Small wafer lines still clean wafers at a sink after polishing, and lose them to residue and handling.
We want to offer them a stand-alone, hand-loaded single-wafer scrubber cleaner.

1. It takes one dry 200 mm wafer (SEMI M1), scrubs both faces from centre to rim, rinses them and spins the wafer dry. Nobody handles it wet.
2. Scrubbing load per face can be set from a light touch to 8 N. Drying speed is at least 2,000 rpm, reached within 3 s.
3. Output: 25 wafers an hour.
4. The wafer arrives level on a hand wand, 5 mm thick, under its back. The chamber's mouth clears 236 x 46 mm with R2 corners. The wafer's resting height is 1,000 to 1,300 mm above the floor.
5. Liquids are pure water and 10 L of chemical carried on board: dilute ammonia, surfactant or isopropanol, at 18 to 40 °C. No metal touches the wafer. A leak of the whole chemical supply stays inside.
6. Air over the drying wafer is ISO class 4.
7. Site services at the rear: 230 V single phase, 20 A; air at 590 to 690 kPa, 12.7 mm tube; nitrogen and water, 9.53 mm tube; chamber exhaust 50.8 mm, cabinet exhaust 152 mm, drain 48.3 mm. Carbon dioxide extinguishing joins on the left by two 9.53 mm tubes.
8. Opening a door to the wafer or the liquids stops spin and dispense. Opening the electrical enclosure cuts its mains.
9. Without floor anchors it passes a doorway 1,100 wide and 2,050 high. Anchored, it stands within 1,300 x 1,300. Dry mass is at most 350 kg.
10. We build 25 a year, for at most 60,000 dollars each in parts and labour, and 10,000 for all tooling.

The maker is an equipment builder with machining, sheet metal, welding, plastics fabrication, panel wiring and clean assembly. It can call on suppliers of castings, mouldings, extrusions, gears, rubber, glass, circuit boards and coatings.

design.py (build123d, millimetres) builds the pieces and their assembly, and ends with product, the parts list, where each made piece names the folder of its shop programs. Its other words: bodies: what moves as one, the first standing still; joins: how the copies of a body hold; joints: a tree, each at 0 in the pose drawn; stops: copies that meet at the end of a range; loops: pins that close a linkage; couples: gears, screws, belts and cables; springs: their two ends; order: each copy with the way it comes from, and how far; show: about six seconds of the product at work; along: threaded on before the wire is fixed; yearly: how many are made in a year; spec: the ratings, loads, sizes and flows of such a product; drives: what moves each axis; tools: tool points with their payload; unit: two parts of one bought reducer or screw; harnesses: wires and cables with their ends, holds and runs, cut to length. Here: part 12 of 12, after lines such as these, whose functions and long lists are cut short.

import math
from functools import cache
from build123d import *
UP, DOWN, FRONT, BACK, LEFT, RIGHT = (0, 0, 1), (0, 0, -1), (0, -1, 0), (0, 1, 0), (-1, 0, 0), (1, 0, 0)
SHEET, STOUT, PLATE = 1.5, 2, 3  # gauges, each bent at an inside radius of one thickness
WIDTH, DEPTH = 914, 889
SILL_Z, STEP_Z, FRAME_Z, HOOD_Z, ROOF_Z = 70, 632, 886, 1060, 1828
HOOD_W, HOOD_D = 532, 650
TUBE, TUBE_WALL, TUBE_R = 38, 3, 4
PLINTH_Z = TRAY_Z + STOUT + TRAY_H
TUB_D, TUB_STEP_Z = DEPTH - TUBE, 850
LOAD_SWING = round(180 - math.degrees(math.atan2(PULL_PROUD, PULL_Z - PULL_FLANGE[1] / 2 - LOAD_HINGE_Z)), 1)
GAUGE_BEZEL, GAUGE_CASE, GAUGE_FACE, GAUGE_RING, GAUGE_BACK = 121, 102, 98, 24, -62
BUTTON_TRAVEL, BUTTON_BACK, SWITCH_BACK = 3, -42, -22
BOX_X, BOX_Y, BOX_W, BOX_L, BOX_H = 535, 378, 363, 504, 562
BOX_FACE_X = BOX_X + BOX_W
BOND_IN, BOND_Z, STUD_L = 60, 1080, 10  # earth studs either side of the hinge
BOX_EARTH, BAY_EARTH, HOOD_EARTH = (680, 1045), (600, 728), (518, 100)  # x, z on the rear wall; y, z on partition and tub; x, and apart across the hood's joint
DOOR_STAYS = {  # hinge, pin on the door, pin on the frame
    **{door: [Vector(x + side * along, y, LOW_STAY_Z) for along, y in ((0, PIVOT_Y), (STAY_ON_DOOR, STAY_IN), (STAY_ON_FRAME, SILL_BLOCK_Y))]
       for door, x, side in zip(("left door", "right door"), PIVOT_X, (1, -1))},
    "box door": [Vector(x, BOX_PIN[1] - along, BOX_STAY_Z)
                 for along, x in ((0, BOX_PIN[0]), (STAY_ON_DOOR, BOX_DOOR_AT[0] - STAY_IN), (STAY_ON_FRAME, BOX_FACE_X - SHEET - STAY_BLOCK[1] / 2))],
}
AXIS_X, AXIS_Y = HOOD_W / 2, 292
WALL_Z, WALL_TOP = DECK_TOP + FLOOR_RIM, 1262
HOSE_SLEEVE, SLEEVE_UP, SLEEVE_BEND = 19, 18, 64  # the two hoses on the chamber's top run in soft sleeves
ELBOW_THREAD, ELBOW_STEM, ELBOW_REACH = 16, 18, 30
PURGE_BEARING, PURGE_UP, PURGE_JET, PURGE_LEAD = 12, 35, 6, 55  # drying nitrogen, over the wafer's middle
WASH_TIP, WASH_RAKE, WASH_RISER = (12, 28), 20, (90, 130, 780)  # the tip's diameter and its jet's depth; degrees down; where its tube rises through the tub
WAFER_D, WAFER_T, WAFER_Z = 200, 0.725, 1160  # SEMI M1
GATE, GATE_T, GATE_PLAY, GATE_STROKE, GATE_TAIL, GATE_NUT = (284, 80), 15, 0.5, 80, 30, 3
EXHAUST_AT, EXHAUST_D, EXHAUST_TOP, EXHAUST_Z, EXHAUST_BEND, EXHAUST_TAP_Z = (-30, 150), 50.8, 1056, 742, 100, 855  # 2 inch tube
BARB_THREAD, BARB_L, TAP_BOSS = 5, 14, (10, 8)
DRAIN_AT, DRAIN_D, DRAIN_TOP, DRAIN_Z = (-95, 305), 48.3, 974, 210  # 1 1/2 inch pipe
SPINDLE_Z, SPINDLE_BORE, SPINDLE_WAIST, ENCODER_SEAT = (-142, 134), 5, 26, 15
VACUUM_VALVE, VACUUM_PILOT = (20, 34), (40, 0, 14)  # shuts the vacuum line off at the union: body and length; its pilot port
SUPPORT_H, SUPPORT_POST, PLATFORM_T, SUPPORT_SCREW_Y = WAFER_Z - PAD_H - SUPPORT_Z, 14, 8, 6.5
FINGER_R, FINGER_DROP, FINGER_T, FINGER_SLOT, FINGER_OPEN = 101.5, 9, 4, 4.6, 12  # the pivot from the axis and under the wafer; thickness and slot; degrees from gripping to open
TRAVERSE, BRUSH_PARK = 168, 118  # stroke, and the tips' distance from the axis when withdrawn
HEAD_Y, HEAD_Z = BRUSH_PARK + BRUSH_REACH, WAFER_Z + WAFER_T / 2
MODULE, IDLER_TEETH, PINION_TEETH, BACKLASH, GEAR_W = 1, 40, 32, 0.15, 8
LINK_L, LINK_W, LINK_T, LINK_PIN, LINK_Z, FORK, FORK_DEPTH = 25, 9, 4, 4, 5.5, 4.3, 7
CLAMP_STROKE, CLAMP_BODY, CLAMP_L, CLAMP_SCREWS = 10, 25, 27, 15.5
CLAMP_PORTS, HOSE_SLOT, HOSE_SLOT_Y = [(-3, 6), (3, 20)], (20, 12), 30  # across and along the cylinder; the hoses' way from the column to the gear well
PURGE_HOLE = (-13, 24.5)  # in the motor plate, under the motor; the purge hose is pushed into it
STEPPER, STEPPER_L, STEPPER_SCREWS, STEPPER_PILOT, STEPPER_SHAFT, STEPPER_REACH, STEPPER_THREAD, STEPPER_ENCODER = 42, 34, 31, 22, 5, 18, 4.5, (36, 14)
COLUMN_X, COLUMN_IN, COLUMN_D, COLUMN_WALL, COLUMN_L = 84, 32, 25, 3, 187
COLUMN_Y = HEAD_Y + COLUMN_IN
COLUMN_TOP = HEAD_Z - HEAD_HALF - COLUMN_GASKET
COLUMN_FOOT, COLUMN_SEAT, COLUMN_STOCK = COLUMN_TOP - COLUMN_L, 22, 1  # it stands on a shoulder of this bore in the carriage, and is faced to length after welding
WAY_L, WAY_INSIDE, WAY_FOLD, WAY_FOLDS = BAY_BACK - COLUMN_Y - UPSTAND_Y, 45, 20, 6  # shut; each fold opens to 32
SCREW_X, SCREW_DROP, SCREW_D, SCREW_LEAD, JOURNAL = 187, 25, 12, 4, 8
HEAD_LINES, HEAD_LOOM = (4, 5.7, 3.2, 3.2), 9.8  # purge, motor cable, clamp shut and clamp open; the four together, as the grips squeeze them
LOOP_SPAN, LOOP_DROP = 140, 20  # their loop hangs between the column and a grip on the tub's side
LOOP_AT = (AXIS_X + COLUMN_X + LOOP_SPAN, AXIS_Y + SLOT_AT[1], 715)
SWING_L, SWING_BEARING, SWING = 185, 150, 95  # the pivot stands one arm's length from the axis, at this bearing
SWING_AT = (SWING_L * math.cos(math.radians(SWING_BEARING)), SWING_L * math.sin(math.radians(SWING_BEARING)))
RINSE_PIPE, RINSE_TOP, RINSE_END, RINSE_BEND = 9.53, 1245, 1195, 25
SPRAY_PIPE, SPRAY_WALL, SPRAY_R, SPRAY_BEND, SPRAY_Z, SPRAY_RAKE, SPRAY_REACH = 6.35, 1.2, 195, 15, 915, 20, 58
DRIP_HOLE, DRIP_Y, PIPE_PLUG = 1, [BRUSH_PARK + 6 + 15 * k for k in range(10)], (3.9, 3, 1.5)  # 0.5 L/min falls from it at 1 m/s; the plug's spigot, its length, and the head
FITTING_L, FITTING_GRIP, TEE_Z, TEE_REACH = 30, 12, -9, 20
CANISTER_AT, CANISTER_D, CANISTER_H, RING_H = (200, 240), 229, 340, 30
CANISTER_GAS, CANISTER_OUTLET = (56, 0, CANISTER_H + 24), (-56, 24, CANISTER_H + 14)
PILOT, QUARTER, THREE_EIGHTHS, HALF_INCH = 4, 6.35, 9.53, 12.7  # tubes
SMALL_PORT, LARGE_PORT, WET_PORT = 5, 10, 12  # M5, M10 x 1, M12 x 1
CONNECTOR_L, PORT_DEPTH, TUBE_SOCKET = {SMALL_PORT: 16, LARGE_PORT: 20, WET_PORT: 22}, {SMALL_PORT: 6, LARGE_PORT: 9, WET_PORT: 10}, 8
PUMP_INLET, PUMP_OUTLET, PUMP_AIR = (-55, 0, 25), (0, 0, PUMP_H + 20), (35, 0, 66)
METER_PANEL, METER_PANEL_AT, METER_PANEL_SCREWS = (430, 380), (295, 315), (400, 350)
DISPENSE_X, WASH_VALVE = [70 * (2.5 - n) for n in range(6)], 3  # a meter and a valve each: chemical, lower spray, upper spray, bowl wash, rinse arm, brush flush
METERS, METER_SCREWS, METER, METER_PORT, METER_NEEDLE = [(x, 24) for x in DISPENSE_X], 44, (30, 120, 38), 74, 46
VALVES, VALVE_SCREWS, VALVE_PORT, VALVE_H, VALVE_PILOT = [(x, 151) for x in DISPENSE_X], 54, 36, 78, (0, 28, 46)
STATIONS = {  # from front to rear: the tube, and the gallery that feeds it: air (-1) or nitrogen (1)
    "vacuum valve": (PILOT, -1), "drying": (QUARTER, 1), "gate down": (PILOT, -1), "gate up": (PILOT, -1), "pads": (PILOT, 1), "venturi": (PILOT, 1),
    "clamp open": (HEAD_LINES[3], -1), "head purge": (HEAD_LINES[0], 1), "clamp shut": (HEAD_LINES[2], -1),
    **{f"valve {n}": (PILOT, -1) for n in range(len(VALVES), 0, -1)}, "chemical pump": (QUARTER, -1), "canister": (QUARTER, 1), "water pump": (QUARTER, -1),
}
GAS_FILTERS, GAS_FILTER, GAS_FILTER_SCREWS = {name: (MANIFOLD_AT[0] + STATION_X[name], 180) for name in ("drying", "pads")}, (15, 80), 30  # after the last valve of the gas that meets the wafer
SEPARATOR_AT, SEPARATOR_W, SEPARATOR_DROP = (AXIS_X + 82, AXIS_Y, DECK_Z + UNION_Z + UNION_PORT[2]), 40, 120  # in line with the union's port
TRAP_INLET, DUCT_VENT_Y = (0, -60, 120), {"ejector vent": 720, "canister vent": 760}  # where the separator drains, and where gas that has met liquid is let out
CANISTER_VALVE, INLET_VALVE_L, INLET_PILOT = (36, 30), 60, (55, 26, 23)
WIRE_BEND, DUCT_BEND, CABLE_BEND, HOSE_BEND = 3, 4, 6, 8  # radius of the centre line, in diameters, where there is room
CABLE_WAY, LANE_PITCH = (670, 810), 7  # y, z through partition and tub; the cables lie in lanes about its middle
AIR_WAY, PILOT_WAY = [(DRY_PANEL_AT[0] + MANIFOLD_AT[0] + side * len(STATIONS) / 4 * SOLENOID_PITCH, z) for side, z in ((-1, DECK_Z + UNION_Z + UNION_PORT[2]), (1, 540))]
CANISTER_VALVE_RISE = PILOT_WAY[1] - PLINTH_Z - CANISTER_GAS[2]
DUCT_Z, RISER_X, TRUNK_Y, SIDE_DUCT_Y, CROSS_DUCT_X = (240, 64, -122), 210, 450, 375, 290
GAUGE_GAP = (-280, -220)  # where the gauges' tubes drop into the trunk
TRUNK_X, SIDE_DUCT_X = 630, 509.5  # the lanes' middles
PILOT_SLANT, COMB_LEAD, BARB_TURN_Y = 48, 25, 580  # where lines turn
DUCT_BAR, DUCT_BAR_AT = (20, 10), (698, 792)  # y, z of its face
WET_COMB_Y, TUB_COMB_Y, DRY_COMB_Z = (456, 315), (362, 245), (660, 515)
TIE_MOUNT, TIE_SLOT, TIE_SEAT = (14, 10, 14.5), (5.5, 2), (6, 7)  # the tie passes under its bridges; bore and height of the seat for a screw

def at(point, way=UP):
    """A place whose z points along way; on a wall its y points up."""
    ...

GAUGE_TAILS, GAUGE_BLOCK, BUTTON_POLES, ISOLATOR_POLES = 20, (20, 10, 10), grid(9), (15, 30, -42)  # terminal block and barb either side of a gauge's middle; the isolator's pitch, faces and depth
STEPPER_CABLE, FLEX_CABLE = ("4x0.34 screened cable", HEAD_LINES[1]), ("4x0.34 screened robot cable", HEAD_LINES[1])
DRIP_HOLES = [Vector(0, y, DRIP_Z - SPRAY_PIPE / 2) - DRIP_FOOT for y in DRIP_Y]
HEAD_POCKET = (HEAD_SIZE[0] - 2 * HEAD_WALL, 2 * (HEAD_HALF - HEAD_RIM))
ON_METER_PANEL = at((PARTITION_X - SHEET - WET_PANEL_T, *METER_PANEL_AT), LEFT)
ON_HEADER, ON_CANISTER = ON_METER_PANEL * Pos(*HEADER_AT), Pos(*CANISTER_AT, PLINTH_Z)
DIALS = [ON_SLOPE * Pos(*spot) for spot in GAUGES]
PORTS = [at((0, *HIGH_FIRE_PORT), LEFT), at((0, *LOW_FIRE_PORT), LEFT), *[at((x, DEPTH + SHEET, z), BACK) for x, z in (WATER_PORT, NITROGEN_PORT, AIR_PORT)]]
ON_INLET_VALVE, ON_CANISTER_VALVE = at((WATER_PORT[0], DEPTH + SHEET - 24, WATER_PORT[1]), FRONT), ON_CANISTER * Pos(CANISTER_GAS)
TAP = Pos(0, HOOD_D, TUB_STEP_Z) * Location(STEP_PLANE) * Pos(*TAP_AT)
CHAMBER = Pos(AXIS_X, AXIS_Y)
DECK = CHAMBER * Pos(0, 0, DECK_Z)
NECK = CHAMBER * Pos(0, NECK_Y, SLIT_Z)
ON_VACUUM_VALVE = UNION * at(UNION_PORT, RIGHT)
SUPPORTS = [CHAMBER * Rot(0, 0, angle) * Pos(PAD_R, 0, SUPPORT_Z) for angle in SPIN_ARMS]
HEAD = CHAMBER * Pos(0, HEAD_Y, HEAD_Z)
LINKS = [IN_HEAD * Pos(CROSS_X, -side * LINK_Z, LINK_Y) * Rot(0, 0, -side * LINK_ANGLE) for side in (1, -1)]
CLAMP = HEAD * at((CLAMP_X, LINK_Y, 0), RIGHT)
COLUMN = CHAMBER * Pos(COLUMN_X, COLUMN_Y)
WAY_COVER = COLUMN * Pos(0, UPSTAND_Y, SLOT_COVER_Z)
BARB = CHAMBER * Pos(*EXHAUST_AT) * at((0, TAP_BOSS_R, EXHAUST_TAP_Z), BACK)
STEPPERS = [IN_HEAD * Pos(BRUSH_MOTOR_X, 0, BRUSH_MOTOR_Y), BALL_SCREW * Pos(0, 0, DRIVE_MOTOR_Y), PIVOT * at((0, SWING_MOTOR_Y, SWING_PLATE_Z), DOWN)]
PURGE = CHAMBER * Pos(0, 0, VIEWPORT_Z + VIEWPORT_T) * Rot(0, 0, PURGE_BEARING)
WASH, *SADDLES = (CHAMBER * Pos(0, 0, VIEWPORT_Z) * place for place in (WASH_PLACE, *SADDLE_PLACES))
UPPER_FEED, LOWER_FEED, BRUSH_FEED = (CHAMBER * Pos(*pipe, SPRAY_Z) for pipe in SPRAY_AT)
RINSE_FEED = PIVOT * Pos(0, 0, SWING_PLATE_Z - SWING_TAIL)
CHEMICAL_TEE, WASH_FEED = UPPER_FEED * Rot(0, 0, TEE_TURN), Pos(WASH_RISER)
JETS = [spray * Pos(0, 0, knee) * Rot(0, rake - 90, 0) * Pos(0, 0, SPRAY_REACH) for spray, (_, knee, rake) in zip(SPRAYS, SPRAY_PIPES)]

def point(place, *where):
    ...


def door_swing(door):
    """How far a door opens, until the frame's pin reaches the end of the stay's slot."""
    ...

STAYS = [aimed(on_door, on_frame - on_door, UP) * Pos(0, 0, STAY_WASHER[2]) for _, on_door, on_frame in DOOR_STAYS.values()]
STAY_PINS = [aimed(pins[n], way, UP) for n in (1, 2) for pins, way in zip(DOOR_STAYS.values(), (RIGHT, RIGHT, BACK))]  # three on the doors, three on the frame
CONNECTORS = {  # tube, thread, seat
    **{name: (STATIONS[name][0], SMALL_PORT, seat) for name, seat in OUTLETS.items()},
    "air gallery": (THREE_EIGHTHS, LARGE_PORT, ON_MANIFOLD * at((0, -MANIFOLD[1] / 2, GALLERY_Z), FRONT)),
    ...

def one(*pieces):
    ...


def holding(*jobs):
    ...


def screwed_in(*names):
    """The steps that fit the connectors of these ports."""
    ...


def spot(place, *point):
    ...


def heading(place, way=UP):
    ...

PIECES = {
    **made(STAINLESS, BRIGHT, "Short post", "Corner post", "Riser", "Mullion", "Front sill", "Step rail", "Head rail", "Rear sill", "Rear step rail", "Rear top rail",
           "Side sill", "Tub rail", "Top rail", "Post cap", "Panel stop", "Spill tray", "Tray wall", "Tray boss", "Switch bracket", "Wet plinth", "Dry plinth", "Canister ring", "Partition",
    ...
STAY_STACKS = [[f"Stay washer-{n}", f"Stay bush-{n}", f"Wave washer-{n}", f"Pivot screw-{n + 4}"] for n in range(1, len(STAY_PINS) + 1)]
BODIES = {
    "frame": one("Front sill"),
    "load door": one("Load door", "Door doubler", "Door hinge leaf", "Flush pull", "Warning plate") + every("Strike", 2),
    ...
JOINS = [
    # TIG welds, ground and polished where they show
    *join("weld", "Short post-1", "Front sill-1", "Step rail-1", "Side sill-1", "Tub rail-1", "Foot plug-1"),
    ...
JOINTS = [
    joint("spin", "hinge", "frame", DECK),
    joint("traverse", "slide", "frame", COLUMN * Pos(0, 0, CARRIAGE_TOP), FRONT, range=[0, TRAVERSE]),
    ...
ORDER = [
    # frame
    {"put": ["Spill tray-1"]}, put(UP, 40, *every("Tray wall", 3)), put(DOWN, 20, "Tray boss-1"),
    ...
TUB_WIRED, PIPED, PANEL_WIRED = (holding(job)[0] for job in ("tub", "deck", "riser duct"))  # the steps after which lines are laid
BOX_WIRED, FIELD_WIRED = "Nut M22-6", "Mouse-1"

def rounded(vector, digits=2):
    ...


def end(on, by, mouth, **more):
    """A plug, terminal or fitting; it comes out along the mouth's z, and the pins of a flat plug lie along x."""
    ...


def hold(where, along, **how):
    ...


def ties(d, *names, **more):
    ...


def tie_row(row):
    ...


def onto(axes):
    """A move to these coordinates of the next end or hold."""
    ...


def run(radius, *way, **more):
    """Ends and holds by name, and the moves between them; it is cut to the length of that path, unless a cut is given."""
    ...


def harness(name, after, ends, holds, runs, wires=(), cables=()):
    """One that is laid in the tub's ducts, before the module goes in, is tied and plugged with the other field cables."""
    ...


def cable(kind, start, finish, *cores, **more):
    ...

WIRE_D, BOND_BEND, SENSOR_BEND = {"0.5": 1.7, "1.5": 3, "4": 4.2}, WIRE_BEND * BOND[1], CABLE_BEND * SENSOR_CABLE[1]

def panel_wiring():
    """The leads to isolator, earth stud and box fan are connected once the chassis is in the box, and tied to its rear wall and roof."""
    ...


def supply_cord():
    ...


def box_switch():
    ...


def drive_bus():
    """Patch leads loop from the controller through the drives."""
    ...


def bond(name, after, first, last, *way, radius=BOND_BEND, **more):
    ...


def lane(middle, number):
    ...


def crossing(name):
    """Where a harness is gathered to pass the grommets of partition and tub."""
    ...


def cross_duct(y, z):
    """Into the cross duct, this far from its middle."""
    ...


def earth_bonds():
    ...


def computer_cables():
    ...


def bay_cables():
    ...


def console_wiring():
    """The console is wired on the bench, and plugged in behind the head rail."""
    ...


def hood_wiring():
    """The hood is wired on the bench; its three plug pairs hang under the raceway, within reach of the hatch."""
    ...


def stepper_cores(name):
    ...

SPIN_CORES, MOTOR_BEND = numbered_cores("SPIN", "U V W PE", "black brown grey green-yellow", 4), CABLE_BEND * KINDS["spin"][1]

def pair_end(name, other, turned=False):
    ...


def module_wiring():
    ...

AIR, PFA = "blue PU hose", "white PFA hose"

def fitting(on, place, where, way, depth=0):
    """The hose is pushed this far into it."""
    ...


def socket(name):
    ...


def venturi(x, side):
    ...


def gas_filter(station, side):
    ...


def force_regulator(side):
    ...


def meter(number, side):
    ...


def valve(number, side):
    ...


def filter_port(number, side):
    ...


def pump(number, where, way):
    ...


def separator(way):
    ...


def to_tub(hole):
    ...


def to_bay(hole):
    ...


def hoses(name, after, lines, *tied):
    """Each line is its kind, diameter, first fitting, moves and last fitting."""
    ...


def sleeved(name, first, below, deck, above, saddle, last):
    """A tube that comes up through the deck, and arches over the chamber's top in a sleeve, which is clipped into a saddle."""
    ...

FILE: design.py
def head_loom():
    """Motor lead, purge hose and the clamp's twin hose come down the column, and hang in a wrapped loop between its grip and the standing one."""
    floor, low = HEAD_Z - HEAD_POCKET[1] / 2 + HEAD_LINES[2] / 2 + 0.5, LOOP_AT[2] - LOOP_DROP - LOOP_SPAN * 0.6
    lines, (cylinder, column) = {"purge": (PFA, HEAD_LINES[0]), "shut": (AIR, HEAD_LINES[2]), "open": (AIR, HEAD_LINES[3])}, (holding(job)[0] for job in ("clamp cylinder", "column"))
    ends = {"motor": end("Stepper case-1", "lead", HEAD * at((COLUMN_X + 3, COLUMN_IN, -STEPPER / 2), DOWN)),
            "pair": {**pair_end("brush", "Motor cables.brush pair", True), "fitted_in_place": True},
            "purge": fitting("Brush motor plate-1", STEPPERS[0], (*PURGE_HOLE, 0), DOWN, PLATE),
            **{name: {**fitting("Clamp cylinder-1", CLAMP, (x, -CLAMP_BODY / 2, z), FRONT), "after": cylinder} for name, (x, z) in zip(("open", "shut"), CLAMP_PORTS)},
            **{f"{name} feed": {**port, "after": PIPED} for name, port in zip(lines, (socket("head purge"), force_regulator(1), socket("clamp open")))}}
    holds = {**{name: {**tie, "at": rounded((*tie["at"][:2], floor))} for name, tie in ties(2 * HEAD_LINES[2], *tie_row("head"), row=list(BACK)).items()},  # flat on the floor, under the lower arm
             "top": hold(point(COLUMN, 0, 0, COLUMN_TOP - 25), UP, body="traverse"),
             "column": hold(point(COLUMN, 0, 0, COLUMN_FOOT + 5), DOWN, by="Line grip-2", after=column), "bracket": hold(Vector(LOOP_AT) - (0, 0, 5), UP, by="Line grip-1", after=PIPED)}
    runs = [run(MOTOR_BEND, "motor", "top"), run(DUCT_BEND * HEAD_LINES[0], "purge", {"y": AXIS_Y + COLUMN_Y - 6}, {"z": COLUMN_TOP}, "top"),
            *[run(CABLE_BEND * HEAD_LINES[2], name, onto("z"), "head 1") for name in ("open", "shut")],
            run(MOTOR_BEND, "head 1", "head 2", onto("xy"), "top", cover="bonded"),
            run(0, "top", "column"), run(LOOP_SPAN, "column", {"z": low}, onto("xy"), "bracket", cover="spiral"), run(MOTOR_BEND, "bracket", "pair"),
            *[run(CABLE_BEND * d, f"{name} feed", {"z": AIR_WAY[1]}, {"x": HOOD_W}, onto("xy"), "bracket") for name, (_, d) in lines.items()]]
    return harness("Brush head", holding("head ties")[0], ends, holds, runs,
                   cables=[cable(FLEX_CABLE, "pair", "motor", *stepper_cores("brush")), *[cable(kind, f"{name} feed", name) for name, kind in lines.items()]])


def gauge_tubes():
    """They run tied together along the trunk's bottom, and leave the cross duct by the gap in its top."""
    gauges = {f"gauge {n}": fitting(f"Gauge case-{n}", dial, (GAUGE_TAILS, 0, GAUGE_BACK - TUBE_SOCKET), DOWN) for n, dial in enumerate(DIALS, 1)}
    taps = {"chamber": fitting("Hose barb-1", BARB, (0, 0, BARB_L), UP), "cabinet": fitting("Pressure tap-1", TAP, (0, 0, -12), DOWN)}
    holds = {"trunk": hold((lane(TRUNK_X, 1), TRUNK_Y + GAUGE_GAP[0] + 30, FRAME_Z - TUBE), DOWN), **crossing("gauges"), "duct": hold((CROSS_DUCT_X + 110, CABLE_WAY[0] - 22, DUCT_BAR_AT[1] - 10), LEFT)}
    bend = HOSE_BEND * PILOT
    runs = [*[run(2 * bend, gauge, "trunk") for gauge in gauges], run(bend, "trunk", onto("z"), onto("y"), "way", dressed=True, cover="ties"), run(bend, "way", *cross_duct(-20, -10), "duct"),
            run(bend, "duct", {"x": CROSS_DUCT_X + 55}, {"x": CROSS_DUCT_X, "z": TUB_STEP_Z - 15}, onto("x"), {"y": BARB_TURN_Y}, "chamber"),
            run(bend, "duct", {"x": CROSS_DUCT_X + 55, "y": CABLE_WAY[0]}, {"x": CROSS_DUCT_X, "y": CABLE_WAY[0] + 15, "z": TUB_STEP_Z - 20}, point(TAP, 0, 0, -30), "cabinet")]
    return harness("Gauge tubes", TUB_WIRED, {**gauges, **taps}, holds, runs, cables=[cable((AIR, PILOT), *line) for line in zip(gauges, taps)])


UNDER_RAIL = {"z": STEP_Z - TUBE - TIE_MOUNT[2] - QUARTER / 2}
PURGE_CORNER = point(SADDLES[0], PURGE_LEAD, 0, SLEEVE_UP)
HARNESSES = [
    *panel_wiring(), supply_cord(), box_switch(), drive_bus(), *earth_bonds(),
    bond("Door bond", holding("box hinge")[0], "door strap", "door", {"y": BOX_Y + BOX_L - 20, "z": BOND_Z - 2 * BOND_IN}, {"x": BOX_FACE_X - 10, "y": None}, radius=BOND_IN),
    bond("Hood bond", FIELD_WIRED, "hood strap", "hood", {"x": HOOD_EARTH[0] - 20, "z": HOOD_Z}, radius=2 * BOND_BEND),
    bond("Spindle bond", PIPED, "spindle strap", "spindle", onto("y"), dressed=True),
    *computer_cables(), *bay_cables(), *console_wiring(), *hood_wiring(), *module_wiring(), head_loom(),
    hoses("Air panel hoses", screwed_in("dump out")[0]["put"][0], {
        "air": (AIR, THREE_EIGHTHS, socket("air out"), socket("dump in")),
        "air gallery": (AIR, THREE_EIGHTHS, socket("dump out"), onto("y"), socket("air gallery")),
        "nitrogen gallery": (PFA, THREE_EIGHTHS, socket("nitrogen out"), socket("nitrogen gallery")),
        "clamp": (AIR, HEAD_LINES[2], socket("clamp shut"), force_regulator(-1)),
        "ejector": (PFA, PILOT, socket("venturi"), venturi(0, -1)),
        **{station: (PFA, STATIONS[station][0], socket(station), gas_filter(station, -1)) for station in GAS_FILTERS}}),
    hoses("Wet bay gas hoses", "Canister valve-1", {
        **{station: (AIR, QUARTER, socket(station), *to_bay(hole), onto("y"), onto("z"), socket(f"pump {n}")) for n, station, hole in ((1, "chemical pump", 6), (2, "water pump", 7))},
        **{f"pilot {n}": (AIR, PILOT, socket(f"valve {n}"), *to_bay(len(VALVES) - n), {"y": pilot["at"][1] + PILOT_SLANT}, onto("xy"), pilot)
           for n, place in enumerate(VALVES, 1) for pilot in [fitting(f"Valve-{n}", ON_METER_PANEL * Pos(*place), VALVE_PILOT, BACK)]},
        "canister": (PFA, QUARTER, socket("canister"), *to_bay(7), onto("y"), fitting("Canister valve-1", ON_CANISTER_VALVE, (CANISTER_VALVE[0] / 2, 0, CANISTER_VALVE_RISE), RIGHT))}),
    hoses("Wet bay liquid hoses", "Canister valve-1", {
        "canister": (PFA, QUARTER, fitting("Canister-1", ON_CANISTER, CANISTER_OUTLET, BACK), onto("y"), onto("z"), pump(0, PUMP_INLET, LEFT)),
        **{f"pump {n + 1}": (PFA, d, pump(n, PUMP_OUTLET, UP), {"z": filter_port(n, 1)["at"][2] + HOSE_BEND * d + 3}, onto("xy"), filter_port(n, 1)) for n, d in enumerate((QUARTER, THREE_EIGHTHS))},
        "chemical": (PFA, QUARTER, filter_port(0, -1), {"z": filter_port(0, -1)["at"][2] - HOSE_BEND * QUARTER - 3}, {"y": METER_PANEL_AT[0]}, onto("xy"), meter(0, -1)),
        "water": (PFA, THREE_EIGHTHS, filter_port(1, -1), onto("z"), point(CONNECTORS["header in"][2], 0, 0, PILOT_SLANT), socket("header in")),
        **{f"header {n}": (PFA, QUARTER, socket(f"header {n}"), meter(n, -1)) for n in range(1, len(METERS))},
        **{f"meter {n + 1}": (PFA, QUARTER, meter(n, 1), valve(n, -1)) for n in range(len(METERS))}}),
    # vacuum holds a dry wafer only: on loading, and while the chuck brakes and indexes. From before the first spray until the wafer is dry, the vacuum valve is shut,
    # the pads blow, and the edge fingers hold it. The ejector runs on nitrogen, which is not dumped, through a latching valve; a stop or a power cut opens the vacuum valve
    hoses("Module gas hoses", PIPED, {
        **{station: (AIR, PILOT, socket(station), *to_tub(n), {"y": TUB_COMB_Y[1] - PILOT_SLANT}, onto("yz"), socket(f"gate {n}")) for n, station in enumerate(("gate down", "gate up"), 1)},
        "pads": (PFA, PILOT, gas_filter("pads", 1), *to_tub(3), {"y": AXIS_Y - 30}, {"x": SEPARATOR_AT[0] + 44}, {"x": SEPARATOR_AT[0] - 11, "y": AXIS_Y - 85}, onto("x"), socket("union gas")),
        "vacuum pilot": (AIR, PILOT, socket("vacuum valve"), {"z": AIR_WAY[1] + QUARTER}, {"x": AXIS_X + COLUMN_X + 80}, point(ON_VACUUM_VALVE, Vector(VACUUM_PILOT) + (PILOT_SLANT - TUBE_SOCKET, 0, 0)),
                         fitting("Vacuum valve-1", ON_VACUUM_VALVE, VACUUM_PILOT, RIGHT)),
        "vacuum": (PFA, QUARTER, fitting("Vacuum valve-1", ON_VACUUM_VALVE, (0, 0, VACUUM_VALVE[1]), UP), separator(LEFT)),
        "suction": (PFA, QUARTER, venturi(-1, 1), *to_tub(4), {"y": AXIS_Y + COMB_LEAD}, {"x": SEPARATOR_AT[0] + 60, "y": None}, separator(RIGHT)),
        "ejector vent": (PFA, QUARTER, venturi(1, 1), *to_tub(6), onto("yz"), socket("ejector vent")),
        "canister vent": (PFA, QUARTER, fitting("Canister valve-1", ON_CANISTER_VALVE, (0, CANISTER_VALVE[1] / 2, CANISTER_VALVE_RISE / 2), BACK), {"y": CANISTER_AT[1] + 57},
                          {"x": SEPARATOR_AT[0], "y": None}, onto("z"), socket("canister vent"))}),
    hoses("Module liquid hoses", PIPED, {
        "chemical": (PFA, QUARTER, valve(0, 1), UNDER_RAIL, point(CHEMICAL_TEE, -TEE_REACH - 20, 0, STEP_Z - SPRAY_Z - TUBE), point(CHEMICAL_TEE, -TEE_REACH - 60, 0, TEE_Z),
                     fitting("Spray tee-1", CHEMICAL_TEE, (-TEE_REACH, 0, TEE_Z), LEFT)),
        **{name: (PFA, QUARTER, valve(n, 1), UNDER_RAIL, *[f"valve {n + 1}"] * (n > WASH_VALVE), onto("xy"), fitting(union, feed, (0, 0, -FITTING_L), DOWN)) for name, n, union, feed in (
            ("lower spray", 1, "Spray union-1", LOWER_FEED), ("upper spray", 2, "Spray tee-1", UPPER_FEED), ("rinse", 4, "Rinse union-1", RINSE_FEED), ("brush flush", 5, "Spray union-2", BRUSH_FEED))},
        "separator drain": (PFA, QUARTER, separator(DOWN), {"z": SEPARATOR_AT[2] - SEPARATOR_DROP - 140}, point(CHAMBER * Pos(*DRAIN_AT, PLINTH_Z), Vector(TRAP_INLET) - (0, 90, 0)),
                            fitting("Drain trap-1", CHAMBER * Pos(*DRAIN_AT, PLINTH_Z), TRAP_INLET, FRONT))}, "valve 5", "valve 6"),
    sleeved("Drying hose", gas_filter("drying", 1), [*to_tub(0), onto("y")], 0, [{"z": WAFER_Z - SLEEVE_BEND}, {"x": PURGE_CORNER.X, "z": WAFER_Z + SLEEVE_BEND / 2}, onto("z"), PURGE_CORNER], 0,
            fitting("Purge elbow-1", PURGE, (ELBOW_REACH, 0, PURGE_UP), RIGHT)),
    sleeved("Wash hose", valve(WASH_VALVE, 1), [UNDER_RAIL, "valve 4", (*WASH_RISER[:2], UNDER_RAIL["z"]), WASH_RISER, {"x": None, "y": None, "z": SPRAY_Z}], 2, [onto("z")], 1,
            fitting("Wash elbow-1", WASH, (ELBOW_REACH, 0, SLEEVE_UP), RIGHT)),
    gauge_tubes(),
    # the water pump's air also opens the inlet valve, so that the site's water is shut off whenever the air is dumped
    hoses("Water inlet hoses", holding("utility panel")[0], {
        "water": (PFA, THREE_EIGHTHS, fitting("Inlet valve-1", ON_INLET_VALVE, (0, 0, INLET_VALVE_L), UP, TUBE_SOCKET), onto("y"), pump(1, PUMP_INLET, LEFT)),
        "pilot": (AIR, PILOT, fitting("Branch connector-1", CONNECTORS["pump 2"][2], (0, 2 * TUBE_SOCKET, CONNECTOR_L[SMALL_PORT] / 4), BACK), {"z": PLINTH_Z + PUMP_OUTLET[2]}, onto("y"), onto("x"),
                  fitting("Inlet valve-1", ON_INLET_VALVE, INLET_PILOT, BACK))}),
    hoses("Gas inlet hoses", holding("rear panel")[0], {
        "air": (AIR, HALF_INCH, fitting("Air fitting-1", PORTS[4], (0, 0, -24), DOWN), socket("air in")),
        "nitrogen": (PFA, THREE_EIGHTHS, fitting("Bulkhead fitting-4", PORTS[3], (0, 0, -24), DOWN), socket("nitrogen in"))}),
]

product = {
    "name": "Single-wafer spin scrubber",
    "yearly": 25,
    "pieces": PIECES,
    "bodies": BODIES,
    "joins": JOINS,
    "joints": JOINTS,
    "loops": [
        *[{"between": [f"{side} link", f"{side} arm"], "at": spot(link, LINK_L, 0), "axis": list(BACK)} for side, link in zip(("upper", "lower"), LINKS)],
        *[{"between": [f"{door} stay", "frame"], "type": "slot", "at": spot(pin, 0, 0, PLATE), "axis": list(UP), "along": heading(stay, RIGHT)}
          for door, stay, pin in zip(DOOR_STAYS, STAYS, STAY_PINS[3:])],
    ],
    "couples": [
        {"follows": "ball screw", "drive": "traverse", "ratio": 360 / SCREW_LEAD, "between": one("Ball screw", "Ball nut"), "unit": True},
        {"follows": "lower idler", "drive": "lower brush", "ratio": -PINION_TEETH / IDLER_TEETH, "between": ["Idler gear-2", "Brush pinion-2"]},
        {"follows": "upper idler", "drive": "lower idler", "ratio": -1, "between": ["Idler gear-1", "Idler gear-2"]},
        {"follows": "upper brush", "drive": "upper idler", "ratio": -IDLER_TEETH / PINION_TEETH, "between": ["Brush pinion-1", "Idler gear-1"]},
        {"follows": "brush motor", "drive": "lower idler", "between": ["Motor pulley-1", "Head pulley-1"], "belt": "Head belt-1"},
        {"follows": "arm motor", "drive": "rinse arm", "between": ["Motor pulley-2", "Arm pulley-1"], "belt": "Arm belt-1"},
    ],
    "springs": [{"copy": "Way cover-1", "from": ["frame", spot(WAY_COVER, 0, WAY_L, 0)], "to": ["traverse", spot(WAY_COVER)]}],
    "stops": [
        {"joint": "traverse", "at": 0, "between": one("Carriage", "Rear buffer")},
        {"joint": "traverse", "at": TRAVERSE, "between": one("Ball nut", "Front buffer")},
        {"joint": "clamp", "at": CLAMP_STROKE, "between": one("Crosshead") + holding("squeeze")},
        *[{"joint": f"finger {n}", "at": end, "between": [f"Edge finger-{n}", other]} for n in range(1, 5) for end, other in ((0, f"Wafer support-{n}"), (FINGER_OPEN, "Wafer-1"))],
        {"joint": "load door", "at": 0, "between": one("Strike", "Door magnet")},
        {"joint": "load door", "at": LOAD_SWING, "between": one("Flush pull", "Tub front")},
        {"joint": "left door", "at": 0, "between": one("Left door", "Partition")},
        {"joint": "right door", "at": 0, "between": one("Right door", "Partition")},
        *[{"joint": door, "at": door_swing(door), "between": [f"Door stay-{n}", STAY_STACKS[n + 2][1]]} for n, door in enumerate(DOOR_STAYS, 1)],
    ],
    "drives": [
        {"joint": "spin", "by": one("Spin stator", "Spin rotor"), "rated": 1.3, "peak": 3.9, "speed": 15000, "brake": False},
        {"joint": "traverse", "by": ["Stepper case-2", "Stepper shaft-2"], "rated": 200, "peak": 390, "speed": 80, "brake": False},
        {"joint": "lower brush", "by": ["Stepper case-1", "Stepper shaft-1"], "rated": 0.28, "peak": 0.48, "speed": 3600, "brake": False},
        {"joint": "clamp", "by": one("Clamp cylinder", "Clamp rod"), "rated": 33, "peak": 46, "speed": 30, "brake": False},
        {"joint": "rinse arm", "by": one("Arm stepper case", "Arm stepper shaft"), "rated": 0.5, "peak": 0.63, "speed": 90, "brake": False},
        {"joint": "gate", "by": one("Gate cylinder", "Gate rod"), "rated": 95, "peak": 110, "speed": 100, "brake": True},  # no brake, but a pilot check valve
    ],
    "tools": [{"on": "Spin plate-1", "at": [AXIS_X, AXIS_Y, WAFER_Z], "payload_kg": 0.35}],
    "harnesses": HARNESSES,
    "order": ORDER,
    "show": [
        {"move": {"gate": GATE_STROKE}, "seconds": 0.8},
        {"move": {"load door": 100}, "seconds": 0.6},
        {"move": {"load door": 0}, "seconds": 0.6},
        {"move": {"start button": BUTTON_TRAVEL}, "seconds": 0.2},
        {"move": {"gate": 0, "start button": 0}, "seconds": 0.8},
        {"move": {"traverse": TRAVERSE}, "seconds": 2.2},
        {"move": {"clamp": CLAMP_STROKE, "lower brush": 180}, "seconds": 0.5},
        {"move": {"traverse": BRUSH_PARK, "lower brush": 540}, "seconds": 1, "steady": True},
        {"move": {"clamp": 0, "lower brush": 720}, "seconds": 0.5},
        {"move": {"traverse": 0}, "seconds": 1.5},
        {"move": {"spin": 90, **{f"finger {n}": FINGER_OPEN for n in range(1, 5)}}, "seconds": 0.4, "steady": True},
        {"move": {"rinse arm": SWING, "spin": 720}, "seconds": 1.2, "steady": True},
        {"move": {"rinse arm": 0, "spin": 2160}, "seconds": 1.2, "steady": True},
        {"move": {"spin": 2250, **{f"finger {n}": 0 for n in range(1, 5)}}, "seconds": 0.4, "steady": True},
        {"move": {"gate": GATE_STROKE}, "seconds": 0.8},
    ],

    "spec": {
        "grams": 300000,
        "volts": 230, "watts": 1500, "wafer": WAFER_D, "rpm": 2500, "bar": 6.9, "range_c": [18, 40],
        "meets": ["DI water", "dilute NH4OH", "IPA"],
        "wetted": one("Bowl floor", "Bowl wall", "Brush bay", "Bowl top", "Gate", "Spin plate", "Head housing", "Brush core", "Rinse pipe", "Upper spray pipe", "Lower spray pipe",
                      "Brush spray pipe", "Counterweight", "Water header", "Down pipe", "Edge finger", "Tip shield", "Gate seal"),
        "mates": [["Slit neck-1", "slit 200", spot(NECK), list(FRONT)], ["Wafer-1", "wafer 200"],
                  ["Wafer pad-1", "wafer chuck 200", [AXIS_X, AXIS_Y, WAFER_Z], list(UP)]],  # four pads inside four rim rollers and four edge fingers, open for the lower brush
        "flows": [
            {"of": "water", "bar": 2, "in": spot(RINSE_FEED, 0, 0, 5), "out": [AXIS_X + SWING_AT[0], AXIS_Y + SWING_AT[1] - SWING_L, RINSE_END - 10], "bore": 2},
            *[{"of": "water", "bar": 2, "in": spot(feed, 0, 0, 5), "out": spot(jet, 0, 0, 10), "bore": 1} for feed, jet in zip((UPPER_FEED, LOWER_FEED), JETS)],
            {"of": "water", "bar": 2, "in": spot(BRUSH_FEED, 0, 0, 5), "out": spot(BRUSH_FEED, DRIP_HOLES[0] + (0, 0, SPRAY_WALL)), "bore": DRIP_HOLE},
            {"of": "water", "bar": 2, "in": spot(WASH, ELBOW_REACH - 5, 0, SLEEVE_UP), "out": spot(WASH * Pos(0, 0, -WASH_TIP[1]) * Rot(0, -WASH_RAKE, 0), 1 - WASH_TIP[0] / 2, 0, 0), "bore": 1},
            {"of": "water", "bar": 5.5, "in": spot(CONNECTORS["header in"][2]), "out": spot(CONNECTORS["header 1"][2]), "bore": 4},
            {"of": "nitrogen", "bar": 1, "in": spot(DECK, 0, 0, SPINDLE_Z[0]), "out": spot(SUPPORTS[0], 0, 0, SUPPORT_H), "bore": 1},
            {"of": "water", "bar": 0, "in": spot(CHAMBER, *DRAIN_AT, DRAIN_TOP - 10), "out": [AXIS_X + DRAIN_AT[0], DEPTH + 10, DRAIN_Z], "bore": 15},
            {"of": "air", "bar": 0, "in": spot(CHAMBER, *EXHAUST_AT, WALL_Z), "out": [AXIS_X + EXHAUST_AT[0], DEPTH - 10, EXHAUST_Z], "bore": 40},
        ],
    },
}
